We've got a rental firm that wants a self-driving inspection robot for warehouses. It patrols the aisles, films racks and switch cabinets, and tows a small cart when needed. They'd take about 100 a year. Hirers' staff will kick it, ram it and yank it about, so a broken cover or drive has to come off without stripping the rest. One person has to be able to swap the battery with the robot standing on its wheels. It should run six hours on a charge and top itself up at a dock.

Keep it inside 900 mm long, 700 wide and 1,250 high, under 150 kg, and able to turn round in a 1.3 m aisle. It does 1.2 m/s on the flat. The carts weigh 300 kg loaded, have no brakes, and hitch by an eye up to 30 mm thick, for a 20 mm pin, centred 113 mm above the floor. Ramps are 4% with a cart and 10% without. Floors are old concrete with 15 mm dips under one wheel and 10 mm door strips; the halls are dry, dusty and 5 to 40 °C. The camera has to look anywhere from level to 40 degrees up, and stay where it's put for a round. The robot must stop short of a person lying in its way or an empty pallet (144 mm high), cart or no cart, and people must see it coming over metre-high stacks. ISO 3691-4 applies. Staff must also be able to walk it about by hand, even with a flat battery: reckon on a 300 N push at the handle, and a 200 N pull backwards mustn't tip it over.

You know our shop: sheet metal and machining, small batches. We have no injection moulds and won't be making any, and two fitters do all the assembly.

# The design

**What the floor and the cart demand**

I budget 120 kg for the robot, so 420 kg with the cart. At 2% rolling drag, the 4% ramp takes 420 × 9.81 × 0.06 = 247 N. The 10 mm door strip is harder. About 400 N rests on the front castors, and 115 mm wheels need 0.68 of that to climb it: 273 N, or 355 N with the cart's and robot's drag.

The handle sets the structural case. A 300 N push at 940 mm, with the castors stopped by a strip, adds about 800 N to them, so the front support must carry 1.2 kN before shock.

**Two driven wheels, and castors on a rocker**

Four fixed wheels steered by skidding would be simplest, but they scrub in every turn. With 400 N on the front pair, 355 mm ahead of the axle, a friction of 0.7 resists with 99 Nm, which leaves little of the 119 Nm that the drives below can give. I use two driven wheels, 520 mm apart, and two castors. The body then turns about its axle inside a circle of 1,150 mm.

Four wheels on a rigid frame would unload one in a dip. A single castor would cure that, but its 92 mm sweep would run into the scanner on the centre line. So both castors hang on a 10 mm steel beam that rocks 3° each way on a 20 mm pin. Across 340 mm that follows 17.8 mm of unevenness. At 600 N a castor, the beam's 76 mm waist sees 600 × 140 / 1,267 = 66 MPa, and twice that in a shock.

**Drives that leave room for the battery**

In-line gearmotors lying across the frame would each need more than the 195 mm between side plate and centre line: motor, brake and encoder alone take 160 mm. I lay the motors lengthwise on right-angle gearboxes, and a 196 mm wide battery slides between them.

Each motor gives 1.27 Nm. Through 30:1 at 90% that is 34 Nm, or 229 N at the 150 mm tyre radius and about 460 N for the pair, against the 355 N above. At 1.2 m/s the motor turns at 2,290 rpm of its rated 3,000.

Hung straight on the gearbox, the wheel would load its output bearings. Instead a 42CrMo4 stub axle runs in two 6205 bearings in a turned housing, and the gearbox passes torque only.

**Seeing a pallet and stopping an unbraked cart**

A scanner on the nose at bumper height, about 200 mm, looks over a 144 mm pallet. I hang it head down so that it scans at 115 mm, under the front skirt's hem. The castors leave it about 190° of view. A 6 mm steel hoop, 73 to 103 mm high, takes the knocks and touches neither scanner nor bracket, so the beam stays level.

With the cart on, braking at the full 34 Nm would ask the tyres for a friction of nearly 0.8. I cap it at 20 Nm a wheel: 267 N / 420 kg = 0.63 m/s², at a friction of about 0.4. From the 1.0 m/s towing speed that takes 0.79 m, plus 0.15 m of delay and 0.4 m of allowance, so the field is 1.4 m.

On slopes, from 1 m before them and until the cart is off them too, the speed drops to 0.3 m/s. With only the cart still on 4%, (267 − 118) / 420 = 0.35 m/s² would take 1.4 m to stop it from 1.0 m/s, the whole of that field. Down 4% with the cart, (267 − 165) / 420 = 0.24 m/s² is left for braking. That takes 0.19 m, plus 0.05 m of delay and the 0.4 m of allowance: 0.64 m, and I set the field to 0.8 m. At 0.5 m/s the same sum gives 0.99 m, and the surface of a 10% ramp, which the beam meets about 1.0 m ahead, could stop the robot at the foot.

Rubber contact edges run across the nose and tail. The tail's edge has 16 mm to give before the first screw head. Reversing is held to 0.1 m/s, from which the robot stops in an estimated 11 mm.

**A mast for the beacon and the handle**

The beacon must stand above metre-high stacks, so its lens starts at 1,062 mm. The same mast carries the handle and controls. The push bends its 40 × 60 × 2 mm steel tube with 300 N × 425 mm = 128 Nm, or 25 MPa at the foot.

Pulling back is the weak direction. I estimate the mass centre at 121 mm ahead of the axle and 266 mm high, so about 150 N at the grips lifts the castors. One roller under the floor pan, 150 mm behind the axle, would hold a steady 270 N. But a sudden 200 N would swing the robot onto it with 14 J, and 6 J are enough to tip it on over.

So two anti-tip rollers stand beside the hitch, 230 mm behind the axle and 45 mm above the floor, on 8 mm plates welded to the rear wall. They land after 12° and hold about 370 N. By then a sudden 200 N has done 39 J of work, of which lifting the robot has taken 26 J. The 13 J left are well under the 33 J that would tip it over the rollers. At the foot of the 10% ramp they keep 45 − 230 × 0.10 = 22 mm.

Forward, about 290 N tips the robot over castors that a strip has stopped. Two feet on the scanner's hoop, 30 mm above the floor, then land after 13° and hold a steady push of about 370 N. At the ramp's foot they keep 30 − 135 × 0.10 = 16 mm, of which a 15 mm dip under one castor takes 10.

**A camera with one axis**

The robot pans by turning on the spot, so only tilt is left. The angle is set once a round, and a motor there would be one more thing to break. Two screws squeeze friction washers in a steel yoke. They hold 4 to 5 Nm against about 0.6 Nm from the head, and screw heads in curved slots stop it at 0 and 45°. The camera looks aft, away from the mast.

**Making a hundred without moulds**

- Frame: laser-cut S235 plates that locate each other by tabs and slots, then are welded. The rocker pin's holes are made after welding, so they line up.
- Side panels, deck and mast shroud: vacuum-formed ABS, with draft and generous radii. Front and rear covers are cut from flat ABS sheet.
- Rims: sand-cast A356 with tapered windows, turned at the tyre seat and hub pad.
- Axles, housings and hubs: turned.
- Mast cap, pedestal, grilles and switch well: nylon powder prints. The lamp lenses are resin prints.
- Bought: motors, gearboxes, castors, tyres, battery, scanner, safety controller, contact edges, buttons and beacon.

Cover screws are M5 in 6.6 mm holes, because ABS grows more than the frame between 5 and 40 °C.

**Leads**

The battery meets a floating blind-mate socket. Its leads rise round the electronics plate, which carries the drives, computer, contactors and safety board. The mast's leads climb inside its tube through grommets. The camera's lead comes up through the pedestal.

**Building it, and mending it on hire**

The frame comes first, then axles, gearboxes, motors and wheels, and the rocker from below. The tested electronics plate slides in from the rear. Scanner, top plate, deck, mast and camera follow, then the covers, and last the battery with the hitch plate over it.

Each side panel comes off with six screws. With its side panel off, a motor drops out forward and down after three plugs, four screws and its coupling screw. The electronics plate leaves through the rear with mast and deck in place. The hitch plate is also the battery's door: four M10 bolts free it, and the 20 kg pack pulls out on plastic rails.

**Check against the brief**

- Size: met, 813 × 602 × 1,130 mm, over contact edges, hub caps and beacon. The rear scanners asked for below widen it to about 680 mm; whether their guards fit inside 700 mm is to be checked.
- Mass under 150 kg: 120 kg estimated; to be weighed.
- 1.3 m aisle: met, 1,150 mm.
- 1.2 m/s: met by the robot alone; with a cart it keeps to 1.0 m/s. Whether the buyer needs 1.2 m/s there too is still to be asked.
- 300 kg cart, its eye and a 4% ramp: met, 460 N against 247 N, with a 34 mm jaw centred at 113 mm.
- 10% ramp alone: met. It takes 120 × 9.81 × 0.12 = 141 N of 460 N, rollers and feet clear the ramp's foot, and the beam meets its surface about 1.0 m ahead, outside the 0.8 m field used on slopes.
- Dips: met, 17.8 mm of travel.
- Door strips: met by the robot alone. The castors need 297 N of 460 N; the driven wheels then carry about 920 N on a 54 mm lever, or 25 Nm each of 34. Missed with the cart from a standstill: half its weight on a pair of 200 mm wheels needs 1,470 × 0.48 = 710 N. Rolling over at speed is to be tested. Question to the buyer: may the strips get 100 mm wedges, for 1,470 × 0.10 + 82 = 229 N?
- Six hours: to be tested. 1,920 Wh allows an average of 320 W, and I expect about 210 W when towing.
- Dock charging: contacts are on the front skirt; to be tested.
- Battery swap by one person on its wheels: met, but it needs a hex key.
- Covers off separately: met for side panels, end covers, mast shroud and the dark band round the front. In one piece the band would slide off forward only after the side panels, so it is split at the nose, and each half comes off sideways with three screws. Missed for the deck, which needs mast and camera off first, and for the skirts, which are held under the side panels and end covers. The deck must be split and cut clear of mast, foot lamp and pedestal, and the skirts must end below the covers, on screws of their own. The screw that holds each side panel to the front skirt must then go into the frame.
- Drives off separately: met for the motors. A gearbox has to leave inboard, after its wheel, its motor and the battery; to be tested.
- Camera: met, 0 to 45°. Holding it through a round is to be tested.
- Stopping for a person or pallet ahead: fields worked out; to be tested with a loaded cart on dusty concrete.
- Seen over metre-high stacks: met, lens from 1,062 mm.
- 300 N push: met for strength, 25 MPa in the mast and 62 MPa in a 14 mm handlebar. But 1.2 kN on stopped castors is the robot's whole weight, so such a push can tip it forward onto the feet of the scanner's hoop. They hold a steady 370 N; whether they catch a jerk is to be tested.
- 200 N pull: met by the sums. The castors lift at 150 N, but the two rollers hold a steady 370 N, and a sudden 200 N brings 13 J against the 33 J that would tip the robot over them. Of their 22 mm at the ramp's foot, a 15 mm dip under one wheel takes 7.5 × 585 / 355 in pitch and 5 in roll, 17 mm in all. That and a sudden pull are to be tested.
- Walking it by hand: a thumb stick drives it at 0.3 m/s. With a flat pack, a reserve battery releases the brakes. The pushing effort is to be tested. At a strip, from a standstill, it's missed without wedges: 0.68 × 1.2 kN is about 800 N.
- 5 to 40 °C: to be tested.
- Dust: not shown. The rear cover's five cooling slots and the body's underside are open, so the units inside must be proof against dust.
- Kicks and rams: not shown. The 3 mm ABS covers and the scanner's hoop need a knock test before release.
- A hundred a year with two fitters: the assembly hours have still to be worked out.
- ISO 3691-4: to be assessed. Nothing senses a foot or a low load beside or behind the robot. Slow, hold-to-run reversing reduces that risk but doesn't remove it. A safety scanner must go low on each rear corner, far enough out to see past the tyre, its fields worked out round the cart. Centred 300 mm out, 80 mm scanners make the robot 2 × 340 = 680 mm wide.

**It can't see behind, and tipping is still to be tested**

The model that follows doesn't have the rear scanners, the split deck or the shorter skirts yet. All three hold up its release, and so do the tipping, stopping and knock tests.

design.py (build123d, millimetres) builds the pieces and their assembly, and ends with product, the parts list, where each made piece names the folder of its shop programs. Its other words: bodies: what moves as one, the first standing still; joins: how the copies of a body hold; joints: a tree, each at 0 in the pose drawn; stops: copies that meet at the end of a range; couples: gears, screws, belts and cables; rolls: how it runs on the floor; cables: drawn only; order: each copy with the way it comes from, and how far; show: about six seconds of the product at work; along: threaded on before the wire is fixed; bends: pressed aside as the other moves; carries: the load of its use; yearly: how many are made in a year; spec: the ratings, loads, sizes and flows of such a product; drives: what moves each axis; tools: tool points with their payload. Part 1 of 4:

FILE: design.py
"""Warehouse inspection robot: two driven wheels, two castors on a rocker, a signal mast and a tilting camera head."""

import math
from functools import cache

from build123d import *


SIDES = (-1, 1)  # left, right; the mast end (-x) is the front, and x = 0 is the drive axle
PITCH = {3: 0.5, 4: 0.7, 5: 0.8, 6: 1, 8: 1.25, 10: 1.5, 16: 2}  # ISO 261 coarse
CORE = {3: 2.5, 4: 3.3, 5: 4.2, 6: 5, 8: 6.8, 10: 8.5}
CLEAR = {3: 3.4, 4: 4.5, 5: 5.5, 6: 6.6, 8: 9, 10: 11}  # ISO 273 medium
CLINCH_HOLE = {5: 6.4, 6: 8.7}
LEAD = 0.5  # lead-in chamfer


def grid(xs, ys):
    return [(x, y) for x in xs for y in ys]


def pair(half, middle=0):
    return (middle - half, middle + half)


def ring(diameter, count, start=0):
    turns = [math.radians(start + 360 * k / count) for k in range(count)]
    return [(diameter / 2 * math.cos(t), diameter / 2 * math.sin(t)) for t in turns]


# Body
NOSE, TAIL, CORNER = -510, 265, 70
HALF = 275  # half the body's width
SKIN = 3
SILL, BELT = 95, 510
PANEL_END = 211  # where the side panels meet the end covers
SEAM = 0.5
ARCH_R, FLARE_CREST_R, FLARE_FOOT_R, FLARE, FLARE_BLEND = 158, 164, 190, 21, 10
FRONT_LEG_X, FRONT_HEM, REAR_LEG_X, REAR_HEM, NOTCH_R = -228, 215, 189, 253, 5
INSERT_HEM, INSERT_TIP, INSERT_TOP_X, INSERT_TIP_R = 405, (-229, 352), -125, 12
DECK_Z, DECK_HEM, DECK_INSET, DECK_EDGE_R, DECK_DRAFT = 535, 508, 5, 15, 3
RATING_PLATE, RATING_AT = (54, 30, 1), (-70, 465)
TAIL_LIGHT_X, TAIL_LIGHT_Z, TAIL_LIGHT = 153, 479, (2.5, 7)
TAIL_LEAD, LEAD_HOLE = (160, TAIL_LIGHT_Z - 4), 6  # passes a 4.3 x 3.2 plug
SKIRT_T = 2
FRONT_SKIRT_END, FRONT_SKIRT_HEM, FRONT_SKIRT_DIP = -180, 128, (-294, -252)
FRONT_SKIRT_TOP, FRONT_SKIRT_TAB = 245, (350, 315)
REAR_SKIRT_END, REAR_SKIRT_HEM, REAR_SKIRT_TOP = 162, 111, 285
EDGE_H, EDGE_OUT, EDGE_GAP = 23, 22, 1  # contact edges
EDGE_LEAD_Y, LEAD_BOSS, BOSS_HOLE = 110, (12, 10), 12.5  # a moulded boss takes each lead through its skirt; the hole passes an M8 plug
DOCK, DOCK_SPOT, DOCK_SCREWS, DOCK_TAP = (90, 40, 9), (-100, 160), grid(pair(35), [0]), 8  # charging contacts on the front skirt
DOCK_PAD, DOCK_PADS = (32, 28, 1), grid(pair(22), [0])
PANEL_HOLE = 22.3  # IEC 60947-5-1 panel hole
# Isolator and charge socket lie sunk in a well in the rear cover, so that the contact edge has all its travel before them
WELL, WELL_SPOT, WELL_R, WELL_FLANGE = (150, 72, 20), (100, 420), 10, (188, 88)
WELL_SCREWS, WELL_BOSS = grid(pair(86), pair(28)), (11, 10)
ISOLATOR_SPOT, SOCKET_SPOT = grid(pair(40), [0])  # in the well
ISOLATOR, ISOLATOR_SCREWS, ISOLATOR_TAP, ISOLATOR_SHAFT, ISOLATOR_KNOB = (54, 64, 60), grid(pair(18), pair(18)), 10, (6, 13), (32, 14)

# Frame
FRAME_Y, SIDE_T, WALL_T, FLOOR_T = 205, 10, 8, 4
INSIDE_Y = FRAME_Y - SIDE_T
FRAME_LOW, FRAME_HIGH, WALL_TOP = 80, 320, 308
POST_L, FRONT_POST_L, POST_AF, POST_STUD, POST_RELIEF, POST_TAP = 65, 95, 14, 11, 2, 14
FRONT_WALL_X = NOSE + SKIN + SKIRT_T + FRONT_POST_L
REAR_WALL_X = TAIL - SKIN - SKIRT_T - POST_L
SIDE_FRONT, SIDE_STEP_X, SIDE_KNEE = -442, -330, (-274, 118)
SIDE_WINDOWS = [(-365, 250, 40, 90), (-243, 272, 130, 50), (-25, 266, 260, 60), (-160, 150, 150, 90), (127, 160, 70, 110)]
WALL_WINDOWS, REAR_WINDOWS = [(y, 250, 60, 60) for y in pair(92)], [(y, 264, 70, 36) for y in pair(95)]
TAB, TAB_PLAY = 40, 0.2  # tabs in slots and notches locate the plates for welding
WALL_TABS, REAR_TABS, FLOOR_TAB_X, SHELF_TABS = [240], [120, 215], 135, pair(70)
FLOOR_FRONT, FLOOR_HALF, FLOOR_WING_X = -273, 112, 85  # narrow between the drives, so that each motor comes off forward and down
LIP_ARM_Z, LIP_TOP, LIP_RETURN = 198, 230, 26  # the floor's lip stops the battery, and its return holds it down
SILL_DROP, SILL_HALF = 10, 110  # the rear wall runs on under the battery's way
TUBE, TUBE_WALL, TUBE_FOOT = 30, 2, 270
TUBE_X = (SIDE_FRONT + TUBE / 2, 145)
TOP_FRAME_Z, TOP_FRAME_X, TOP_FRAME_Y, TOP_OPEN_X, TOP_OPEN_Y = 496, (-490, 215), 201, (-345, 185), 160
SHELF, SHELF_Z, SHELF_HOLES = (35, 310), WALL_TOP - WALL_T, grid([20], pair(130))
TOP_T, TOP_FLANGE_HEM, TOP_FLANGE_GAP, TOP_SCREW_Z = 3, 479, 6, 490
TOP_Z = TOP_FRAME_Z + WALL_T + TOP_T
PANEL_SCREW_X, INSERT_SCREW_X, END_SCREW_Y = (-90, 40, 170), (-400, -180), pair(150)
SIDE_POSTS = [(-200, 230), (174, 270)]
SKIRT_NUT = (-400, 230)
FRONT_POSTS, REAR_POSTS = grid(END_SCREW_Y, (230, 290)), grid(END_SCREW_Y, (140, 270)) + grid(pair(40), [270])
DECK_SCREWS = grid((TUBE_X[0], -130, 195), pair(181))  # the front pair is tapped through into the posts' hollows
SPACER_L = DECK_Z - SKIN - TOP_Z
DECK_PAD_D, DECK_PADS = 25, grid((-230, -90), pair(75)) + grid((-285, 30), pair(181))  # they keep the deck's spans short
LIMITER, LIMITER_FLANGE, LIMITER_HOLE = (6.2, 8), (11.5, 1), 8.5  # sleeves that keep the screws from crushing the plastic

# Drive line; stations run outward along the axle from the side plate's outer face
TYRE_D, TYRE_W, TRACK = 300, 70, 520
TYRE_STRETCH = 5  # the bore is so much under the rim, which presses the bond while it cures
AXLE_Z = TYRE_D / 2
WHEEL_MID = TRACK / 2 - FRAME_Y
BEARING_BORE, BEARING_D, BEARING_W, BEARING_AT = 25, 52, 15, (-9, 20)  # ISO 15 size 6205
BEARING_END = BEARING_AT[1] + BEARING_W
SPIGOT_D, SPIGOT_L, HOUSING_D, HOUSING_T, BARREL_D, LIP_D, LIP_T = 100, 13, 144, 10, 64, 46, 3
HOUSING_SCREWS, GEARBOX_SCREWS = ring(124, 4, 45), ring(80, 4, 45)
SHAFT_D, COLLAR_D, AXLE_IN, AXLE_OUT, HUB_AT, HUB_L = 20, 31, -100, 93, 39, 30
CLIP_GROOVE_D, CLIP_GROOVE_W, CLIP_T = 23.9, 1.3, 1.2  # DIN 471 for 25
KEY, KEY_DEPTH, KEY_ROOF = 6, 3.5, 12.8  # DIN 6885 for 20
KEYS = {"gearbox": (-55, 40), "hub": (51.5, 22)}  # middle, length
HUB_D, HUB_FLANGE_D, HUB_FLANGE_T, PAD_AT, PAD_T, PAD_D = 40, 76, 10, 63, 12, 84
SPOKES = 5
WHEEL_BOLTS = ring(60, SPOKES)
RIM_D, RIM_SEAT_D, RIM_IN_D, RIM_W, RIM_FLANGE = 212, 200, 189, 62, 5
RIM_FACE = WHEEL_MID + RIM_W / 2
WINDOW_OUT_R, WINDOW_IN_R, WINDOW_ANGLE, WINDOW_R, SPOKE_T, CAST_DRAFT = 90, 51, 33, 7, 13, 2
HUB_RING_D, HUB_RING_T, CAP_D, CAP_L, CAP_FLANGE_D, CAP_WALL, HEAD_SINK = 78, 12, 36, 21, 45, 2, 6.5
GEARBOX, GEARBOX_W, GEARBOX_NECK, GEARBOX_COLLAR, RATIO = 100, 80, 90, 8, 30
MOTOR_Y = FRAME_Y - SPIGOT_L - GEARBOX_W / 2
MOTOR_SQ, MOTOR_PILOT, MOTOR_SHAFT, MOTOR_SCREWS = 60, 50, 14, ring(70, 4, 45)  # 60 mm servo flange
STATOR_L, BRAKE_L, ENCODER_L, MOTOR_FLANGE_T = 95, 38, 27, 7

# Rocker and castors
CASTOR_D, CASTOR_W, CASTOR_H, TRAIL = 115, 32, 145, 35
SWIVEL_X, SWIVEL_Y = -390, 170
CASTOR_PLATE, CASTOR_HOLES = (80, 105, 4), grid(pair(30), pair(40))  # EN 12532 top plate 105 x 80
ROCKER_Z, ROCKER_SWING, ROCKER_GAP, PIN_D = 185, 3, 70, 20
BEAM_HALF, BEAM_W, BEAM_WAIST = 226, 92, 76
BEAM_TOP = CASTOR_H + SIDE_T
BLOCK, BLOCK_SCREWS, BLOCK_TAP = (63, 60, 60), grid(pair(20), pair(20)), 18
BUSH_D, BUSH_L, BUSH_FLANGE = 26, 20, (32, 3)  # ISO 2795
ROCKER_X = FRONT_WALL_X + SIDE_T + ROCKER_GAP / 2
BACK_WALL_X = ROCKER_X + ROCKER_GAP / 2
PIN_PROUD, KEEPER, KEEPER_BITE, KEEPER_SCREWS = 10, (46, 26, 4), 4, grid(pair(14), [ROCKER_Z + 23])
BUFFER_D, BUFFER_H, BUFFER_Y = 20, 15, 200
STOP_Z = round(BEAM_TOP + BUFFER_H + FRAME_Y * math.tan(math.radians(ROCKER_SWING)), 1)

# The anti-tip rollers run 45 above the floor, and 22 above the foot of a 10% ramp; they land when the robot has reared by 12 degrees
ROLLER_X, ROLLER_Y, ROLLER_TOP = 230, 167, 95
ROLLER_D, ROLLER_W, ROLLER_H, ROLLER_AXLE_D = 40, 20, 50, 8
ROLLER_PLATE, ROLLER_HOLES = (60, 60, 3), grid(pair(22), pair(22))

# Battery and electrics
BATTERY, BATTERY_PLAY, BATTERY_GRIP, GRIP_BAR_D = (460, 196, 135), 1, (104, 60, 40), 12  # the pack slides out aft, behind the hitch plate
RAIL, RAIL_T, RAIL_X, RAIL_SCREWS, RAIL_SINK = (440, 30, 15), 5, -40, grid((-200, -65, 65, 200), [18]), 0.3
RAIL_Y, SUNK_HEAD_D = BATTERY[1] / 2 + BATTERY_PLAY + RAIL_T, 11.2  # ISO 10642 for M5
BATTERY_X, BATTERY_Z = FLOOR_FRONT + FLOOR_T + BATTERY[0] / 2, FRAME_LOW + FLOOR_T + RAIL_T
BATTERY_WAY = (pair(BATTERY[1] / 2 + 3), (BATTERY_Z - 1, LIP_TOP - FLOOR_T))
BATTERY_PAD, BATTERY_PADS = (36, 60, 6), grid(pair(75), [165])  # the hitch plate squeezes them by a third
DRAWER_SPOT, DRAWER_SCREWS = (45, 120), grid(pair(37), [0])  # the blind-mate socket lies off centre, so that the pack fits one way only
DRAWER_FLANGE, DRAWER_NOSE, DRAWER_HOOD, DRAWER_FLOAT = (90, 34, 4), (48, 22, 24), (56, 30, 26), 1
POLES, POLE_PIN, POLE_SLEEVE_D = grid(pair(13), [0]), (6, 16), 10
DRAWER_LEADS = {"plus": (-20, 10), "minus": (-8, 20), "dock": (2, 7), "charge": (12, 20), "can": (22, 10)}  # across and along the hood
MOUNT_D, MOUNT_H = 20, 15
MOUNTS = grid((BACK_WALL_X + SIDE_T + SHELF_HOLES[0][0], REAR_WALL_X - SIDE_T - SHELF_HOLES[0][0]), [y for _, y in SHELF_HOLES])
EPLATE_X, EPLATE_Y, EPLATE_T = (-315, 180), 153, 6
EPLATE_Z = SHELF_Z + WALL_T + MOUNT_H + EPLATE_T
UNIT_FOOT_T = 3
UNITS = {  # body length, width, height; screw places on its foot; places on the plate
    "Servo drive": ((120, 76, 35), grid(pair(68), pair(28)), grid([-205], pair(108))),
    "Computer": ((130, 110, 52), grid(pair(73), pair(42)), [(-205, 0)]),
    "Safety controller": ((100, 90, 60), grid(pair(57), pair(35)), [(-55, 100)]),
    "Contactor": ((46, 46, 58), grid(pair(31), [0]), [(-80, -115), (-80, -50)]),
    "Fuse holder": ((66, 34, 30), grid(pair(41), [0]), [(60, -130)]),
    "Converter": ((96, 62, 32), grid(pair(56), pair(22)), [(70, -72)]),
    "Minus bar": ((60, 24, 22), grid(pair(38), [0]), [(-70, 15)]),
    "Reserve battery": ((80, 46, 40), grid(pair(47), [0]), [(110, -10)]),
}
PCB_T, STANDOFF_L, STANDOFF_D = 1.6, 14, 4.2
SAFETY_BOARD, SAFETY_AT, SAFETY_HOLES = (140, 90), (92, 68), grid((-65, 0, 65), pair(40))
SAFETY_PLUGS = {"supply": (-52, -36), "computer": (-37, -36), "reserve": (-17, -36), "key": (-17, -24), "left brake": (14, -37),
                "right brake": (28, -37), "left tail light": (42, -37), "right tail light": (53, -37), "left drive": (-52, 37),
                "right drive": (-38, 37), "controller": (-19, 37), "lights": (12, 37), "beacon": (23, 37), "stick": (37, 37), "serial": (54, 37)}
LIGHT_BOARD, LIGHT_HOLES, LIGHT_PLUG, PLUG_WAY, SLEEVE = (48, 20), grid(pair(20), [0]), (0, -4), 15, (7, 3)
LENS_BOSS_D, LENS_BOSS_Z, LENS_INSERT, KEY_WAY = 7.5, SLEEVE[1] + PCB_T, (4.1, 5), 8
# The scanner hangs head down ahead of the castors, and looks out under the front skirt's hem
SCAN_Z, SCANNER, SCANNER_BASE, SCAN_DROP = 115, (80, 95), 45, 67
SCANNER_X, SCANNER_Z = NOSE + SKIN + SKIRT_T + 2 + SCANNER[0] / 2, SCAN_Z + SCAN_DROP
SCANNER_SCREWS, SCANNER_TAP = grid(pair(22), [-17]), 10
BRACKET_T, BRACKET_Z, BRACKET_SCREWS = 3, (225, 265), grid(pair(22), [245])
# A steel hoop on the cross wall runs round the scanner's head, under its beam; the necks lie in the castors' shadow, and yield first, at 14 kN
GUARD_T, GUARD_BEND_R, GUARD_IN, GUARD_HALF, GUARD_NOSE = 6, 8, 50, 95, NOSE - 3
GUARD_BAR_Z, GUARD_NECK_X, GUARD_BELLY = (SCAN_Z - 42, SCAN_Z - 12), SCANNER_X + 8, (SCANNER_X - 15, (165, 200))
GUARD_FOOT_X, GUARD_FOOT_Z = GUARD_NOSE + 31, 30  # a foot on each cheek catches the robot when a push tips it forward
GUARD_SCREWS = grid(pair(82), (196, 294))
LUG_W, LUG_R, LUG_GAP = 64, 21, 34
HITCH_X, HITCH_Z = TAIL - SKIN - LUG_R, 113  # the lugs end flush with the skirt, so the contact edge has all its travel before them
HITCH_PLATE, HITCH_SPOTS = (pair(135), (FRAME_LOW, 225)), grid(pair(120), (115, 205))
HITCH_NOTCH = (pair(138), (0, REAR_HEM - EDGE_GAP - EDGE_H - 2))
LUG_LEVELS = (HITCH_Z - LUG_GAP / 2 - WALL_T, HITCH_Z + LUG_GAP / 2)
DROP_PIN_L, KNOB_D, KNOB_L = 68, 28, 30
CLIP_D, CLIP_HOLE, CLIP_DROP, CLIP_EYE_R, CLIP_TIP, CLIP_BITE = 4, 4.5, 55, 10, 22, 0.2  # DIN 11024 for a 20 pin
LANYARD_SPOT, LANYARD_HOLE = (85, 110), 8

# Mast
# Sections of the mast: z, front, back and half width
MAST_ROWS = [(DECK_Z, -492, -314, 122), (786, -489, -327, 122), (846, -488, -334, 127), (943, -485, -347, 85), (1003, -482, -359, 85)]
MAST_R, SHROUD_T = 18, 3
MAST_DRAFT = 3  # so that each half leaves its forming tool
SOFT_WASHER, LENS_GAP = (4.2, 8, 1), 0.15
MAST_TOP, MAST_Y = MAST_ROWS[-1][0], MAST_ROWS[0][3]
MAST_TUBE, MAST_X, MAST_BORE, MAST_WAY, MAST_LEAD_D = (40, 60), -431, 30, 40, 18
MAST_FOOT, MAST_BOLTS, MAST_OPENING = (100, 130), grid(pair(37), pair(52)), (106, 140)
HEAD_X, MAST_HEAD_Z, CAP_SCREWS = -420, 982, grid(pair(26), pair(56))
MAST_HEAD, HEAD_EDGE_SCREWS = (76, 2 * (MAST_ROWS[-1][3] - SHROUD_T)), pair(14)
ARM_W, ARM_L, ARM_Z, EDGE_TAP = 30, MAST_Y - SHROUD_T - MAST_TUBE[1] / 2, (660, 766), 11
CAP_ROWS = [MAST_ROWS[-1], (1042, -463, -377, 48)]
CAP_SEAT = 14
BEACON_BASE, BEACON_LENS, BEACON_SCREWS = (80, 20), (75, 68), ring(50, 3)
BEACON_BAND, BEACON_RIB, BEACON_RIB_ANGLE = 9, (4, 1.5), -65  # a collar at each end of the lens, and three ribs between them
AERIALS, AERIAL, AERIAL_POD = grid([-490], pair(35)), (11, 30), (16, 14)
SIDE_LIGHT_AT, SIDE_LENS, LENS_T = (-403, 827), (62, 32, 11), 2
FOOT_LIGHT_X, FOOT_LENS, FOOT_TOE = -290, (150, 80, 16), (54, 20)
GRILLE_AT, GRILLE, GRILLE_T, GRILLE_RAKE = (-397, 590), (62, 31, 102), 4, -60
GRILLE_RIB, GRILLE_RIB_AT = (66, 5, 2), (4, -16)
SPEAKER_D, SPEAKER_L, SPEAKER_DROP, SOUND_HOLE, SOUND_HOLES = 40, 16, 20, 8, [(0, 0), *ring(23, 6)]
MAST_STOP_AT = (-385, 715)  # on the right side
FRONT_STOP_AT = (50, 960)  # y and z on the mast's front
STOP_GASKET = (PANEL_HOLE, 29, 1)  # beds a button on the formed shroud, whose wall varies
BOX_X, BOX_Z, BOX, LID, LID_Z = -336, 917, (204, 102, 25), (208, 112, 24), 921
BOX_POCKET, BOX_FLOOR, LID_FLOOR, BOX_R, POCKET_R = (180, 94), 5, 6, 6, 9
HUMP_W, HUMP_H, HUMP_POCKET = 130, 20, (122, BOX_POCKET[1])  # the box reaches into the mast, to give the contact blocks 58 of depth
MAST_PAD, PAD_POSTS, PAD_LEADS, PAD_LEAD_D = (52, 92), grid(pair(15), pair(32)), grid(pair(15), [0]), 12
PAD_X = MAST_X + MAST_TUBE[0] / 2 + SIDE_T
BOX_POST_L = BOX_X - HUMP_H - PAD_X
BOX_NOTCH = (HUMP_W + 4, BOX[1] + 4)  # open to the seam behind the box, so that each half of the shroud slides off by itself
LID_X = BOX_X + BOX[2] + LID[2]
LID_SCREWS, LID_SCREW_SINK, BOX_TAP = grid(pair(96), pair(40)), 5, 13
LID_DEVICES = [(-42, -16), (0, 22), (42, -16)]  # reset, stop and key; the stop stands proudest, with a palm's room all round
SMALL_HOLE = 16.2  # IEC 60947-5-1
LID_SMALL_DEVICES = [(0, -26), (72, 31), (-72, 31)]  # brake release; thumb stick and enabling button, each ahead of a grip
CONTACT_BLOCK, CONTACT_DEPTH = (30, 42), (16, 49)  # behind a 22 mm device, from the panel's face
# Each handlebar is bent in one plane, which leans outward from upright by the splay
HANDLE_D, HANDLE_BEND_R, HANDLE_Z = 14, 21, 912
HANDLE_SIDE = [(2, 0), (33, 0), (54, 18), (119, 32)]  # its corners from the side, from the lid's face
HANDLE_Y, HANDLE_SPLAY, HANDLE_PLATE, HANDLE_SCREWS = 76, 55, (30, 46), grid(pair(7), pair(15))
GRIP_D, GRIP_L = 22, 65
GRIP_BORE = 13.5  # stretched over the bar

# Camera head; its pieces lie about the tilt axis, x along the line of sight
PIVOT_X, PIVOT_Z, TILT, TILT_RANGE = 62, 612, 17, (0, 45)
PEDESTAL_X, PEDESTAL_FOOT, PEDESTAL_TOP, PEDESTAL_H = 66, (160, 130), (114, 80), 48
PEDESTAL_SCREWS, PEDESTAL_SEAT, CAMERA_CABLE_HOLE = grid(pair(52), pair(44)), 5, 22
YOKE_T, YOKE_IN, YOKE_FOOT, YOKE_TOP, YOKE_UP, YOKE_SCREWS = 3, 48, 94, (-17, 33), 20, grid(pair(35), pair(12))
YOKE_DOWN = PIVOT_Z - DECK_Z - PEDESTAL_H
WASHER_T, WAVE_T = 1.6, 0.5  # ISO 7089 and DIN 137 for M8
FRICTION_D, FRICTION_T, STOP_R, STOP_ANGLE, STOP_SLOT = 24, 2, 20, -10, 7
LUG, LUG_DOWN, LUG_SCREWS, LUG_SINK, PIVOT_TAP, STOP_TAP = (50, YOKE_IN - 2 * FRICTION_T), 10, grid((2, 18), [0]), 6, 11, 8
LUG_CABLE_HOLE, LUG_CABLE_X, LUG_BUSH = 16, -14, (5, 18, 10)  # passes an RJ45 plug; a split bush then closes it round the lead
CAMERA_D, CAMERA_WALL, CAMERA_UP, CAMERA_X = 110, 3, 78, (-43, 81)
CAMERA_SPIGOT, CAMERA_PLAY, CAMERA_SCREW_IN, CAMERA_SCREW_ANGLES = 12, 0.4, 6, (0, 120, 240)
BEZEL_T, BEZEL_BORE, BEZEL_HOLLOW, GLASS = 5, 60, 86, (70, 3)
BACK_L, BACK_END_D, HEAD_LENS = 35, 82, (76, 16)
SHIELD_R, SHIELD_T, SHIELD_SIDE_X, SHIELD_TIP_X = 58.1, 1.5, 83, 97
SHIELD_VENT, SHIELD_VENT_X, SHIELD_VENT_ANGLE = (62, 4), 54, 28  # a slit on each side of the crown
SLED_X, SLED_W, SLED_T, MODULE_SCREWS = (-18, 64), 74, 8, grid((-8, 48), pair(18))
SLED_SPACER = (5.3, 10, 18)  # the lug's screws clamp through these
SLED_Z = CAMERA_UP - math.sqrt((CAMERA_D / 2 - CAMERA_WALL) ** 2 - (SLED_SPACER[1] / 2) ** 2) + SLED_SPACER[2]
MODULE, MODULE_X = (78, 50, 50), -18

ON_FLOOR = (Align.CENTER, Align.CENTER, Align.MIN)
HANGING = (Align.CENTER, Align.CENTER, Align.MAX)


# Features that many pieces share

def holes(diameter, spots):
    with Locations(*spots):
        Circle(diameter / 2, mode=Mode.SUBTRACT)


def panel(xs, ys, radius=0, mode=Mode.ADD):
    """A rectangle between two x and two y."""
    size = (abs(xs[1] - xs[0]), abs(ys[1] - ys[0]))
    with Locations((sum(xs) / 2, sum(ys) / 2)):
        RectangleRounded(*size, radius, mode=mode) if radius else Rectangle(*size, mode=mode)


def window(x, y, width, height, radius):
    panel(pair(width / 2, x), pair(height / 2, y), radius, Mode.SUBTRACT)


def spin(profile, mode=Mode.ADD):
    """Revolves (radius, z) corners about Z."""
    with BuildSketch(Plane.XZ) as section:
        Polygon(*profile, align=None)
    revolve(section.sketch, Axis.Z, mode=mode)


def rod(diameter, low, high, mode=Mode.ADD, spots=((0, 0),)):
    with Locations(*[(x, y, low) for x, y in spots]):
        Cylinder(diameter / 2, high - low, align=ON_FLOOR, mode=mode)


def bore(diameter, low, high, spots=((0, 0),)):
    rod(diameter, low, high, Mode.SUBTRACT, spots)


def pilot_depth(size, depth):
    return depth + 3 * PITCH[size]


def tapped(size, depth, places):
    """Blind threads that enter along -z of each place, over a deeper core hole with the drill's point."""
    with Locations(*places):
        Cylinder(size / 2, depth, align=HANGING, mode=Mode.SUBTRACT)
        Cylinder(CORE[size] / 2, pilot_depth(size, depth), align=HANGING, mode=Mode.SUBTRACT)
        with Locations((0, 0, -pilot_depth(size, depth))):
            Cone(0, CORE[size] / 2, CORE[size] * 0.3, align=HANGING, mode=Mode.SUBTRACT)


def place(origin, z=(0, 0, 1), x=None):
    """A place whose z points the given way; its x is +x, or +y where z runs along +x, and -y where z runs along -x."""
    return Plane(origin, x_dir=x or ((0, z[0], 0) if abs(z[0]) > 0.9 else (1, 0, 0)), z_dir=z).location


def folded(corners, thickness, radius):
    """The section of a strip folded square along corners of its outer face, which turn left or right; the metal lies to their left."""
    points = [Vector(*c) for c in corners]
    ways = [(b - a).normalized() for a, b in zip(points, points[1:])]
    lefts = [Vector(-w.Y, w.X) * thickness for w in ways]
    inner = [points[0] + lefts[0], *(p + a + b for p, a, b in zip(points[1:-1], lefts, lefts[1:])), points[-1] + lefts[-1]]
    with BuildSketch() as section:
        Polygon(*[(p.X, p.Y) for p in points + inner[::-1]], align=None)
        for p, q, a, b in zip(points[1:-1], inner[1:-1], ways, ways[1:]):
            outside, inside = (p, q) if a.cross(b).Z > 0 else (q, p)
            fillet(section.vertices().sort_by_distance(outside)[0], radius + thickness)
            fillet(section.vertices().sort_by_distance(inside)[0], radius)
    return section.sketch


def plan(inset, z=0):
    """The body's outline from above, drawn in by inset."""
    with BuildSketch(Plane.XY.offset(z)) as outline:
        panel((NOSE + inset, TAIL - inset), pair(HALF - inset), CORNER - inset)
    return outline.sketch


def band(inset, thickness, low, high):
    """A wall all round the body."""
    extrude(plan(inset, low), high - low)
    extrude(plan(inset + thickness, low), high - low, mode=Mode.SUBTRACT)


# Covers

def hull(inset, low, high):
    """The body with the left wheel arch's flare, drawn in by inset."""
    side, crest = -HALF + inset, -HALF - FLARE + inset
    shift = inset * math.tan(math.atan(FLARE / (FLARE_FOOT_R - FLARE_CREST_R)) / 2)
    foot_r, crest_r = FLARE_FOOT_R - shift, FLARE_CREST_R - shift
    with BuildPart() as part:
        extrude(plan(inset, low), high - low)
        with BuildSketch(Plane.XY.offset(AXLE_Z)) as flare:
            Polygon((0, side + SKIN), (0, crest), (crest_r, crest), (foot_r, side), (foot_r, side + SKIN), align=None)
            fillet(flare.vertices().sort_by_distance((crest_r, crest))[0], FLARE_BLEND - inset)
        revolve(axis=Axis((0, 0, AXLE_Z), (0, 1, 0)))
        fillet([e for e in part.edges().filter_by(GeomType.CIRCLE) if abs(e.radius - foot_r) < 0.01], FLARE_BLEND + inset)
    return part.part


def insert_outline(gap=0):
    """The dark insert from the side, made smaller by gap."""
    with BuildSketch() as outline:
        rise = (INSERT_TOP_X - INSERT_TIP[0]) / (BELT - INSERT_TIP[1])
        Polygon((NOSE - 20, INSERT_HEM), (NOSE + CORNER, INSERT_HEM), INSERT_TIP, (INSERT_TOP_X + 20 * rise, BELT + 20), (NOSE - 20, BELT + 20),
                align=None)
        fillet(outline.vertices().sort_by(Axis.Y)[0], INSERT_TIP_R)
        if gap:
            offset(amount=-gap, kind=Kind.INTERSECTION)
    return outline.sketch


PANEL_SCREWS = [*SIDE_POSTS, SKIRT_NUT, *grid(PANEL_SCREW_X, [TOP_SCREW_Z])]


@cache
def make_left_panel():
    with BuildPart() as part:
        add(hull(0, -AXLE_Z, BELT))
        add(hull(SKIN, -AXLE_Z, BELT), mode=Mode.SUBTRACT)
        with BuildSketch(Plane.XZ.offset(PANEL_END)):
            panel((NOSE - 10, TAIL + 10), (SILL, BELT))
            holes(2 * ARCH_R, [(0, AXLE_Z)])
            panel(pair(ARCH_R), (0, AXLE_Z), mode=Mode.SUBTRACT)
            panel((NOSE - 20, FRONT_LEG_X), (0, FRONT_HEM), NOTCH_R, Mode.SUBTRACT)
            panel((REAR_LEG_X, TAIL + 20), (0, REAR_HEM), NOTCH_R, Mode.SUBTRACT)
            add(insert_outline(), mode=Mode.SUBTRACT)
            holes(CLEAR[6], PANEL_SCREWS)  # wide, for the plastic's growth
            holes(LEAD_HOLE, [TAIL_LEAD])
        extrude(amount=HALF, mode=Mode.INTERSECT)
    return part.part


def make_right_panel():
    with BuildPart() as part:
        add(mirror(make_left_panel(), Plane.XZ, mode=Mode.PRIVATE))
    return part.part


def band_half(s):
    """Half of the dark insert, which is split at the nose, so that each half comes off sideways past the side panels."""
    with BuildPart() as part:
        band(0, SKIN, INSERT_TIP[1], BELT)
        extrude(Plane.XZ * insert_outline(SEAM), HALF + 1, both=True, mode=Mode.INTERSECT)
        with BuildSketch(Plane.XZ):
            with Locations(*grid(INSERT_SCREW_X, [TOP_SCREW_Z])):
                Circle(CLEAR[6] / 2)
        extrude(amount=HALF, both=True, mode=Mode.SUBTRACT)
        with BuildSketch(Plane.YZ.offset(NOSE)):
            with Locations(*grid(END_SCREW_Y, [TOP_SCREW_Z])):
                Circle(CLEAR[6] / 2)
        extrude(amount=SKIN, mode=Mode.SUBTRACT)
        split(bisect_by=Plane((0, s * SEAM / 2, 0), z_dir=(0, s, 0)))
    return part.part


def make_left_band():
    return band_half(-1)


def make_right_band():
    return band_half(1)


def make_front_cover():
    with BuildPart() as part:
        with BuildSketch():
            panel(pair(PANEL_END - SEAM), (FRONT_HEM, INSERT_HEM))
            holes(CLEAR[6], FRONT_POSTS)
        extrude(amount=SKIN)
    return part.part


REAR_COVER_SCREWS = [*[(y, z) for y, z in REAR_POSTS if z > REAR_HEM], *grid(END_SCREW_Y, [TOP_SCREW_Z])]


def make_rear_cover():
    with BuildPart() as part:
        with BuildSketch():
            panel(pair(PANEL_END - SEAM), (REAR_HEM, BELT))
            holes(CLEAR[6], REAR_COVER_SCREWS)
            window(*WELL_SPOT, *WELL[:2], WELL_R)
            holes(CLEAR[4], [(WELL_SPOT[0] + y, WELL_SPOT[1] + z) for y, z in WELL_SCREWS])
            for z in range(330, 371, 10):  # cooling slots
                window(0, z, 90, 4, 1.5)
        extrude(amount=SKIN)
    return part.part


def make_switch_well():
    """The face of its flange, which lies behind the rear cover, is z = 0."""
    width, height, depth = WELL
    with BuildPart() as part:
        with BuildSketch():
            RectangleRounded(*WELL_FLANGE, WELL_R)
        extrude(amount=-SKIN)
        with BuildSketch():
            RectangleRounded(width + 2 * SKIN, height + 2 * SKIN, WELL_R + SKIN)
        extrude(amount=-depth - SKIN)
        with BuildSketch():
            RectangleRounded(width, height, WELL_R)
        extrude(amount=-depth, mode=Mode.SUBTRACT)
        rod(WELL_BOSS[0], -WELL_BOSS[1], 0, spots=WELL_SCREWS)
        bore(5, -WELL_BOSS[1], 0, WELL_SCREWS)
        bore(PANEL_HOLE, -depth - SKIN, 0, [SOCKET_SPOT])
        bore(2 * ISOLATOR_SHAFT[0], -depth - SKIN, 0, [ISOLATOR_SPOT])
        bore(CLEAR[4], -depth - SKIN, 0, [(ISOLATOR_SPOT[0] + x, y) for x, y in ISOLATOR_SCREWS])
    return part.part


def deck_body(inset, low):
    """The deck as a solid, drawn in by inset, from the height low."""
    lean = math.tan(math.radians(DECK_DRAFT))
    with BuildPart() as part:
        extrude(plan(DECK_INSET + inset + (low - DECK_HEM) * lean, low), DECK_Z - inset - low, taper=DECK_DRAFT)
        fillet(part.faces().sort_by(Axis.Z)[-1].edges(), DECK_EDGE_R - inset)
    return part.part


PEDESTAL_SPOTS = [(PEDESTAL_X + x, y) for x, y in PEDESTAL_SCREWS]
SPACER_SPOTS = [*DECK_SCREWS, *PEDESTAL_SPOTS]
FOOT_PLUG, FOOT_LIGHT_SCREWS = (FOOT_LIGHT_X - LIGHT_PLUG[1], 0), [(FOOT_LIGHT_X, y) for y, _ in LIGHT_HOLES]
DECK_HOLES = {CAMERA_CABLE_HOLE: [(PIVOT_X, 0)], PLUG_WAY: [FOOT_PLUG], LIMITER_HOLE: SPACER_SPOTS, CLEAR[3]: FOOT_LIGHT_SCREWS}


def make_deck():
    with BuildPart() as part:
        add(deck_body(0, DECK_HEM))
        add(deck_body(SKIN, DECK_HEM - 1), mode=Mode.SUBTRACT)
        with BuildSketch(Plane.XY.offset(DECK_Z)):
            with Locations((MAST_X, 0)):
                RectangleRounded(*MAST_OPENING, 10)
        extrude(amount=-2 * SKIN, mode=Mode.SUBTRACT)
        for diameter, spots in DECK_HOLES.items():
            bore(diameter, DECK_HEM, DECK_Z, spots)
    return part.part


def make_rating_plate():
    with BuildPart() as part:
        with BuildSketch():
            RectangleRounded(*RATING_PLATE[:2], 2)
        extrude(amount=RATING_PLATE[2])
    return part.part


FRONT_EDGE_Z, REAR_EDGE_Z = FRONT_HEM - EDGE_GAP - EDGE_H, REAR_HEM - EDGE_GAP - EDGE_H
FRONT_EDGE_LEAD, REAR_EDGE_LEAD = ((EDGE_LEAD_Y, low + EDGE_H / 2) for low in (FRONT_EDGE_Z, REAR_EDGE_Z))
DOCK_SCREW_SPOTS = [(DOCK_SPOT[0] + y, DOCK_SPOT[1] + z) for y, z in DOCK_SCREWS]
FRONT_SKIRT_SIDE = [(FRONT_SKIRT_DIP[0], FRONT_SKIRT_HEM), (FRONT_SKIRT_DIP[1], SILL), (FRONT_SKIRT_END, SILL), (FRONT_SKIRT_END, FRONT_SKIRT_TOP)]


def make_front_skirt():
    with BuildPart() as part:
        band(SKIN, SKIRT_T, SILL, FRONT_SKIRT_TOP)
        with BuildSketch(Plane.XZ):
            Polygon((NOSE, FRONT_SKIRT_HEM), *FRONT_SKIRT_SIDE, (NOSE, FRONT_SKIRT_TOP), align=None)
            holes(CLEAR[6], SIDE_POSTS[:1])
            holes(CLINCH_HOLE[5], [SKIRT_NUT])
        extrude(amount=HALF, both=True, mode=Mode.INTERSECT)
        with BuildSketch(Plane.YZ.offset(NOSE + SKIN)):
            panel(pair(FRONT_SKIRT_TAB[0] / 2), (FRONT_SKIRT_TOP, FRONT_SKIRT_TAB[1]))
        extrude(amount=SKIRT_T)
        with BuildSketch(Plane.YZ.offset(NOSE + SKIN)):
            for diameter, spots in ((CLEAR[6], FRONT_POSTS), (CLEAR[5], DOCK_SCREW_SPOTS), (BOSS_HOLE, [FRONT_EDGE_LEAD, DOCK_SPOT])):
                with Locations(*spots):
                    Circle(diameter / 2)
        extrude(amount=SKIRT_T, mode=Mode.SUBTRACT)
    return part.part


def make_rear_skirt():
    with BuildPart() as part:
        band(SKIN, SKIRT_T, REAR_SKIRT_HEM, REAR_SKIRT_TOP)
        with BuildSketch(Plane.XZ):
            panel((REAR_SKIRT_END, TAIL), (REAR_SKIRT_HEM, REAR_SKIRT_TOP))
            holes(CLEAR[6], SIDE_POSTS[1:])
        extrude(amount=HALF, both=True, mode=Mode.INTERSECT)
        with BuildSketch(Plane.YZ.offset(TAIL - SKIN)):
            with Locations(*REAR_POSTS):
                Circle(CLEAR[6] / 2)
            with Locations(REAR_EDGE_LEAD):
                Circle(BOSS_HOLE / 2)
            panel(*HITCH_NOTCH, NOTCH_R)
        extrude(amount=-SKIRT_T, mode=Mode.SUBTRACT)
    return part.part


def contact_edge(low, xs, lead_seat):
    """The part of a rubber contact edge round the body that lies between two x, with the boss that its lead leaves by."""
    with BuildPart() as part:
        extrude(plan(SKIN - EDGE_OUT, low), EDGE_H)
        chamfer(part.faces().sort_by(Axis.Z)[-1].edges(), EDGE_H / 2)
        fillet(part.faces().sort_by(Axis.Z)[0].edges(), EDGE_H / 4)
        extrude(plan(SKIN, low), EDGE_H, mode=Mode.SUBTRACT)
        with BuildSketch(Plane.XY.offset(low)):
            panel(xs, pair(2 * HALF))
        extrude(amount=EDGE_H, mode=Mode.INTERSECT)
        with Locations(lead_seat):
            Cylinder(LEAD_BOSS[0] / 2, LEAD_BOSS[1], align=HANGING)
    return part.part


FRONT_EDGE_SEAT, REAR_EDGE_SEAT = place((NOSE + SKIN, *FRONT_EDGE_LEAD), (-1, 0, 0)), place((TAIL - SKIN, *REAR_EDGE_LEAD), (1, 0, 0))


def make_front_edge():
    return contact_edge(FRONT_EDGE_Z, (2 * NOSE, FRONT_LEG_X - NOTCH_R), FRONT_EDGE_SEAT)


def make_rear_edge():
    return contact_edge(REAR_EDGE_Z, (REAR_LEG_X + NOTCH_R, 2 * TAIL), REAR_EDGE_SEAT)


def make_dock_plate():
    with BuildPart() as part:
        with BuildSketch():
            RectangleRounded(*DOCK[:2], 5)
        extrude(amount=DOCK[2])
        chamfer(part.faces().sort_by(Axis.Z)[-1].edges(), 2)
        rod(LEAD_BOSS[0], -LEAD_BOSS[1], 0)
        bore(5, 0, DOCK_TAP, DOCK_SCREWS)
    return part.part


def make_dock_pad():
    with BuildPart() as part:
        with BuildSketch():
            RectangleRounded(*DOCK_PAD[:2], 3)
        extrude(amount=DOCK_PAD[2])
    return part.part


def make_tail_light():
    with BuildPart() as part:
        band(-TAIL_LIGHT[0], TAIL_LIGHT[0], *pair(TAIL_LIGHT[1] / 2))
        with BuildSketch():
            panel((TAIL_LIGHT_X, 2 * TAIL), (-2 * HALF, -PANEL_END - 4))
        extrude(amount=TAIL_LIGHT[1], both=True, mode=Mode.INTERSECT)
    return part.part


# Mast covers

def pylon(rows, inset=0, mode=Mode.ADD, radius=MAST_R, draft=MAST_DRAFT):
    """Lofts rounded sections through rows of (z, front, back, half width); front and back lean away from the middle by draft."""
    sections = []
    for z, front, back, half in rows:
        x0, x1, y = front + inset, back - inset, half - inset
        lean = y * math.tan(math.radians(draft))
        with BuildSketch(Plane.XY.offset(z)) as section:
            Polygon((x0, 0), (x0 + lean, -y), (x1 - lean, -y), (x1, 0), (x1 - lean, y), (x0 + lean, y), align=None)
            fillet([v for v in section.vertices() if abs(v.Y) > 1], radius - inset)
        sections.append(section.sketch)
    loft(sections, ruled=True, mode=mode)


def on_mast_side(s, x, z, out=0):
    """A place on the mast's left (-1) or right (1) face."""
    low, high = next((a, b) for a, b in zip(MAST_ROWS, MAST_ROWS[1:]) if z <= b[0])
    slope = (high[3] - low[3]) / (high[0] - low[0])
    return place((x, s * (low[3] + slope * (z - low[0])), z), (0, s, -slope), (-s, 0, 0)) * Pos(0, 0, out)


def on_mast_front(y, z):
    """A place on the right half of the mast's front face."""
    low, high = next((a, b) for a, b in zip(MAST_ROWS, MAST_ROWS[1:]) if z <= b[0])
    slope, lean = (high[1] - low[1]) / (high[0] - low[0]), math.tan(math.radians(MAST_DRAFT))
    return place((low[1] + slope * (z - low[0]) + lean * y, y, z), (-1, lean, slope), (lean, 1, 0))


SIDE_STOP, FRONT_STOP = on_mast_side(1, *MAST_STOP_AT), on_mast_front(*FRONT_STOP_AT)
SHROUD_SCREWS = [*[(MAST_X, z + WALL_T / 2) for z in ARM_Z], *[(HEAD_X + x, MAST_HEAD_Z + WALL_T / 2) for x in HEAD_EDGE_SCREWS]]


def shroud_holes(s):
    """Diameter and place of each hole in a half of the mast's shroud."""
    light, speaker = on_mast_side(s, *SIDE_LIGHT_AT), on_mast_side(s, GRILLE_AT[0], GRILLE_AT[1] - SPEAKER_DROP)
    found = [(5, on_mast_side(s, *spot)) for spot in SHROUD_SCREWS] + [(SOUND_HOLE, speaker * Pos(*spot)) for spot in SOUND_HOLES]
    found += [(CLEAR[3], light * Pos(*spot)) for spot in LIGHT_HOLES] + [(PLUG_WAY, light * Pos(*LIGHT_PLUG))]
    return found + [(PANEL_HOLE, SIDE_STOP), (PANEL_HOLE, FRONT_STOP)] * (s > 0)


SHROUD_DRILL_DEPTH = 24


def shroud_half(s):
    with BuildPart() as part:
        pylon(MAST_ROWS)
        pylon(MAST_ROWS, SHROUD_T, Mode.SUBTRACT)
        split(bisect_by=Plane.XY.offset(MAST_TOP - SEAM), keep=Keep.BOTTOM)
        split(bisect_by=Plane((0, s * SEAM / 2, 0), z_dir=(0, s, 0)))
        with BuildSketch(Plane.YZ.offset(MAST_X)):
            panel(pair(BOX_NOTCH[0] / 2), pair(BOX_NOTCH[1] / 2, BOX_Z))
        extrude(amount=BOX_X - MAST_X, mode=Mode.SUBTRACT)
        for diameter, spot in shroud_holes(s):
            with Locations(spot * Pos(0, 0, 1)):
                Cylinder(diameter / 2, SHROUD_DRILL_DEPTH, align=HANGING, mode=Mode.SUBTRACT)
    return part.part


def make_left_shroud():
    return shroud_half(-1)


def make_right_shroud():
    return shroud_half(1)


def make_mast_cap():
    top, screws, (pod_d, pod_h) = CAP_ROWS[1][0], [(HEAD_X + x, y) for x, y in CAP_SCREWS], AERIAL_POD
    with BuildPart() as solid:
        pylon(CAP_ROWS)
        rod(15, MAST_HEAD_Z + WALL_T, MAST_TOP, spots=screws)
    with BuildPart() as part:
        with BuildSketch(Plane.XY.offset(MAST_TOP)):
            with Locations(*[(x + pod_d * 0.75, y) for x, y in AERIALS]):
                SlotCenterToCenter(pod_d * 1.5, pod_d)
        extrude(amount=pod_h)
        pylon(CAP_ROWS)
        pylon([CAP_ROWS[0], (top - SHROUD_T, *CAP_ROWS[1][1:])], SHROUD_T + 1, Mode.SUBTRACT)
        with BuildPart():  # screw columns
            rod(15, MAST_HEAD_Z, top, spots=screws)
            add(solid.part, mode=Mode.INTERSECT)
        bore(CLEAR[5], MAST_HEAD_Z, top, screws)
        bore(10, MAST_TOP + CAP_SEAT, top, screws)
        bore(CLEAR[4], top - SHROUD_T, top, [(HEAD_X + x, y) for x, y in BEACON_SCREWS])
        bore(14, top - SHROUD_T, top, [(HEAD_X, 0)])
        bore(6, MAST_TOP + 2, MAST_TOP + pod_h, AERIALS)  # for the inserts
        with Locations(*[place((x, y, MAST_TOP + 4.5), (1, 0, 0)) for x, y in AERIALS]):
            Cylinder(2, 2 * pod_d, align=ON_FLOOR, mode=Mode.SUBTRACT)
    return part.part


def lens(solid, hollow, spots):
    """A hollow lens; its two bosses hold the light board down, by screws from behind."""
    with BuildPart() as part:
        add(solid)
        add(hollow, mode=Mode.SUBTRACT)
        with BuildPart():
            rod(LENS_BOSS_D, LENS_BOSS_Z, solid.bounding_box().max.Z, spots=spots)
            add(solid, mode=Mode.INTERSECT)
        bore(LENS_INSERT[0], LENS_BOSS_Z, LENS_BOSS_Z + LENS_INSERT[1], spots)
    return part.part


def side_lens_body(inset):
    width, height, proud = SIDE_LENS
    with BuildPart() as part:
        with BuildSketch(Plane.XY.offset(LENS_GAP)) as outline:
            Rectangle(width - 2 * inset, height - 2 * inset)
            fillet(outline.vertices().group_by(Axis.Y)[0], height / 2 - 2 - inset)
            fillet(outline.vertices().group_by(Axis.Y)[-1], 4 - inset)
        extrude(amount=proud - inset)
        if not inset:
            fillet(part.faces().sort_by(Axis.Z)[-1].edges(), LENS_T)
    return part.part


def make_side_lens():
    return lens(side_lens_body(0), side_lens_body(LENS_T), LIGHT_HOLES)


FOOT_LENS_X = MAST_ROWS[0][2] + SEAM


def foot_lens_body(t):
    """Stands on the deck against the mast's back; drawn in by t."""
    (width, height, proud), (toe_l, toe_h) = FOOT_LENS, FOOT_TOE
    lean, top, front = (MAST_ROWS[0][2] - MAST_ROWS[1][2]) / (MAST_ROWS[1][0] - DECK_Z), height - t, proud - t
    with BuildPart() as part:
        with BuildSketch(Plane.XZ) as side:
            Polygon((t, 0), (toe_l - t, 0), (toe_l - t, toe_h - t), (front - toe_h * lean, toe_h - t), (front - top * lean, top),
                    (t - top * lean, top), align=None)
            for corner, radius in (((toe_l, toe_h), 12 - t), ((proud, toe_h), 12 + t), ((proud, height), 10 - t)):
                fillet(side.vertices().sort_by_distance(corner)[0], radius)
        extrude(amount=width / 2 - t, both=True)
    return part.part


def make_foot_lens():
    return lens(foot_lens_body(0), foot_lens_body(LENS_T), [(x - FOOT_LENS_X, y) for x, y in FOOT_LIGHT_SCREWS])


def make_speaker_grille():
    foot, top, height = GRILLE
    with BuildPart() as part:
        with BuildSketch() as outline:
            Polygon((-foot / 2, -height / 2), (foot / 2, -height / 2), (top / 2, height / 2), (-top / 2, height / 2), align=None)
            fillet(outline.vertices(), 4)
        extrude(amount=GRILLE_T)
        chamfer(part.faces().sort_by(Axis.Z)[-1].edges(), 1.5)
        with BuildSketch():
            with Locations(Pos(*GRILLE_RIB_AT) * Rot(0, 0, GRILLE_RAKE)):
                for across, length in ((-18, 16), (-12, 28), (-6, 36), (6, 26)):
                    with Locations((0, across)):
                        SlotOverall(length, 3)
        extrude(amount=GRILLE_T, mode=Mode.SUBTRACT)
        with BuildSketch(Plane.XY.offset(GRILLE_T)):
            with Locations(GRILLE_RIB_AT):
                SlotOverall(*GRILLE_RIB[:2], rotation=GRILLE_RAKE)
        extrude(amount=GRILLE_RIB[2])
        fillet(part.faces().sort_by(Axis.Z)[-1].edges(), 1.5)
    return part.part


# Control box and handle; the box and its lid have z toward the rear and y upward

def make_control_box():
    with BuildPart() as part:
        with BuildSketch():
            RectangleRounded(*BOX[:2], BOX_R)
        extrude(amount=BOX[2])
        Box(HUMP_W, BOX[1], HUMP_H, align=HANGING)
        for size, floor in ((BOX_POCKET, BOX_FLOOR), (HUMP_POCKET, BOX_FLOOR - HUMP_H)):
            with BuildSketch(Plane.XY.offset(floor)):
                RectangleRounded(*size, POCKET_R)
            extrude(amount=BOX[2] - floor, mode=Mode.SUBTRACT)
        bore(CLEAR[5], -HUMP_H, 0, PAD_POSTS)
        bore(PAD_LEAD_D, -HUMP_H, 0, PAD_LEADS)
        tapped(4, BOX_TAP, [(x, y, BOX[2]) for x, y in LID_SCREWS])
    return part.part


LID_HANDLE_SCREWS = [(s * HANDLE_Y + x, HANDLE_Z - BOX_Z + y) for s in SIDES for x, y in HANDLE_SCREWS]


def make_control_lid():
    with BuildPart() as part:
        with BuildSketch():
            with Locations((0, LID_Z - BOX_Z)):
                RectangleRounded(*LID[:2], BOX_R)
            holes(PANEL_HOLE, LID_DEVICES)
            holes(SMALL_HOLE, LID_SMALL_DEVICES)
            holes(CLEAR[5], LID_HANDLE_SCREWS)
            holes(CLEAR[4], LID_SCREWS)
        extrude(amount=LID[2])
        with BuildSketch():
            RectangleRounded(*BOX_POCKET, POCKET_R)
        extrude(amount=LID[2] - LID_FLOOR, mode=Mode.SUBTRACT)
        bore(8, LID[2] - LID_SCREW_SINK, LID[2], LID_SCREWS)
    return part.part

def make_handle_plate():
    with BuildPart() as part:
        with BuildSketch():
            RectangleRounded(*HANDLE_PLATE, 5)
            holes(5, HANDLE_SCREWS)
            holes(HANDLE_D + TAB_PLAY, [(0, 0)])
        extrude(amount=WALL_T)
    return part.part


HANDLE_PATH = [(x, 0, z / math.cos(math.radians(HANDLE_SPLAY))) for x, z in HANDLE_SIDE]


def make_handlebar():
    with BuildPart() as part:
        with BuildLine() as path:
            FilletPolyline(*HANDLE_PATH, radius=HANDLE_BEND_R)
        with BuildSketch(Plane(HANDLE_PATH[0], z_dir=Vector(HANDLE_PATH[1]) - Vector(HANDLE_PATH[0]))):
            Circle(HANDLE_D / 2)
        sweep(path=path.wire())
    return part.part


def make_grip():
    with BuildPart() as part:
        rod(GRIP_D, -GRIP_L + 3, 3)
        fillet(part.edges().filter_by(GeomType.CIRCLE), 2.5)
        bore(GRIP_BORE, -GRIP_L, 0)
    return part.part


# Camera head

def make_pedestal():
    (foot_x, foot_y), (top_x, top_y) = PEDESTAL_FOOT, PEDESTAL_TOP
    rows = [(0, *pair(foot_x / 2), foot_y / 2), (PEDESTAL_H, *pair(top_x / 2), top_y / 2)]
    inserts = [(PIVOT_X - PEDESTAL_X + x, y) for x, y in YOKE_SCREWS]
    with BuildPart() as solid:
        pylon(rows, radius=12, draft=0)
    with BuildPart() as part:
        add(solid.part)
        pylon([rows[0], (PEDESTAL_H - 4, *rows[1][1:])], 4, Mode.SUBTRACT, 12, 0)
        with BuildPart():  # screw wells and insert bosses
            rod(18, 0, PEDESTAL_H, spots=PEDESTAL_SCREWS)
            rod(13, PEDESTAL_H - 12, PEDESTAL_H, spots=inserts)
            add(solid.part, mode=Mode.INTERSECT)
        bore(LIMITER_HOLE, 0, PEDESTAL_SEAT, PEDESTAL_SCREWS)
        bore(12, PEDESTAL_SEAT, PEDESTAL_H, PEDESTAL_SCREWS)
        bore(6, 0, PEDESTAL_H, inserts)
        bore(CAMERA_CABLE_HOLE, 0, PEDESTAL_H, [(PIVOT_X - PEDESTAL_X, 0)])
    return part.part


def yoke_cheek():
    """One cheek about the tilt axis, with the curved slot whose ends are the stops."""
    foot = -YOKE_DOWN + 2 * YOKE_T
    with BuildSketch() as cheek:
        Polygon((-YOKE_FOOT / 2, -YOKE_DOWN), (YOKE_FOOT / 2, -YOKE_DOWN), (YOKE_FOOT / 2, foot + 10), (YOKE_TOP[1], YOKE_UP),
                (YOKE_TOP[0], YOKE_UP), (-YOKE_FOOT / 2, foot + 10), align=None)
        fillet(cheek.vertices().group_by(Axis.Y)[-1], 6)
        holes(8.4, [(0, 0)])
        with BuildLine(mode=Mode.PRIVATE) as travel:
            CenterArc((0, 0), STOP_R, STOP_ANGLE + TILT_RANGE[0] + 0.5, TILT_RANGE[1] - TILT_RANGE[0] - 1)
        SlotArc(travel.edge(), STOP_SLOT + 0.4, mode=Mode.SUBTRACT)
    return cheek.sketch


def make_tilt_yoke():
    out = YOKE_IN / 2 + YOKE_T
    with BuildPart() as part:
        extrude(Plane.YZ * folded([(-out, YOKE_UP), (-out, -YOKE_DOWN), (out, -YOKE_DOWN), (out, YOKE_UP)], YOKE_T, YOKE_T), YOKE_FOOT / 2, both=True)
        extrude(Plane.XZ * yoke_cheek(), out + 1, both=True, mode=Mode.INTERSECT)
        bore(CLEAR[5], -YOKE_DOWN, 0, YOKE_SCREWS)
        bore(CAMERA_CABLE_HOLE, -YOKE_DOWN, 0)
    return part.part


STOP_SPOT = ring(2 * STOP_R, 1, STOP_ANGLE)[0]


def make_tilt_lug():
    with BuildPart() as part:
        with BuildSketch(Plane.YZ):
            panel(pair(LUG[1] / 2), (-LUG_DOWN, CAMERA_UP))
            holes(CAMERA_D, [(0, CAMERA_UP)])
        extrude(amount=LUG[0] / 2, both=True)
        bore(LUG_CABLE_HOLE, -LUG_DOWN, CAMERA_UP, [(LUG_CABLE_X, 0)])
        bore(CLEAR[5], -LUG_DOWN, CAMERA_UP, LUG_SCREWS)
        bore(9.5, -LUG_DOWN, LUG_SINK - LUG_DOWN, LUG_SCREWS)
        for s in SIDES:
            tapped(8, PIVOT_TAP, [place((0, s * LUG[1] / 2, 0), (0, s, 0))])
            tapped(4, STOP_TAP, [place((STOP_SPOT[0], s * LUG[1] / 2, STOP_SPOT[1]), (0, s, 0))])
    return part.part


def make_lug_bush():
    inside, flange, length = LUG_BUSH
    with BuildPart() as part:
        rod(LUG_CABLE_HOLE + 0.2, 0, length)
        rod(flange, -1.5, 0)
        bore(inside, -1.5, length)
        with BuildSketch():
            panel((-flange, 0), pair(0.15))
        extrude(amount=length, both=True, mode=Mode.SUBTRACT)
    return part.part


# The round pieces of the head have z along the line of sight and x upward
CAMERA_L = CAMERA_X[1] - CAMERA_X[0]
CAMERA_SPIGOT_R = CAMERA_D / 2 - CAMERA_WALL - CAMERA_PLAY / 2


def radial(radius, z, angles=CAMERA_SCREW_ANGLES):
    return [Rot(0, 0, a) * place((radius, 0, z), (1, 0, 0)) for a in angles]


TUBE_HOLES = [(CLEAR[3], a, z) for a in CAMERA_SCREW_ANGLES for z in (CAMERA_SCREW_IN, CAMERA_L - CAMERA_SCREW_IN)]
TUBE_HOLES += [(LUG_CABLE_HOLE, 180, LUG_CABLE_X - CAMERA_X[0]), *[(CLEAR[5], 180, x - CAMERA_X[0]) for x, _ in LUG_SCREWS]]


def make_camera_tube():
    with BuildPart() as part:
        rod(CAMERA_D, 0, CAMERA_L)
        bore(CAMERA_D - 2 * CAMERA_WALL, 0, CAMERA_L)
        for diameter, angle, z in TUBE_HOLES:
            with Locations(*radial(CAMERA_D / 2, z, [angle])):
                Cylinder(diameter / 2, 4 * CAMERA_WALL, mode=Mode.SUBTRACT)
    return part.part


BEZEL_FRONT = [(CAMERA_D / 2 - 2, BEZEL_T), (CAMERA_D / 2, BEZEL_T - 2), (CAMERA_D / 2, 0)]
BEZEL_SPIGOT = [(CAMERA_SPIGOT_R, 0), (CAMERA_SPIGOT_R, -CAMERA_SPIGOT + 1), (CAMERA_SPIGOT_R - 1, -CAMERA_SPIGOT)]
BEZEL_INSIDE = [(BEZEL_HOLLOW / 2, -CAMERA_SPIGOT), (BEZEL_HOLLOW / 2, -1), (BEZEL_BORE / 2, -1)]
BEZEL_SEAT = [(BEZEL_BORE / 2, BEZEL_T - GLASS[1]), (GLASS[0] / 2 + 0.2, BEZEL_T - GLASS[1]), (GLASS[0] / 2 + 0.2, BEZEL_T)]


def make_camera_bezel():
    with BuildPart() as part:
        spin(BEZEL_FRONT + BEZEL_SPIGOT + BEZEL_INSIDE + BEZEL_SEAT)
        with Locations(*radial(CAMERA_SPIGOT_R, -CAMERA_SCREW_IN)):
            Cylinder(3 / 2, CAMERA_SPIGOT, align=HANGING, mode=Mode.SUBTRACT)
    return part.part


HEAD_LIGHT_SEAT = place((0, 0, -BACK_L), (0, 0, -1), (0, 1, 0))
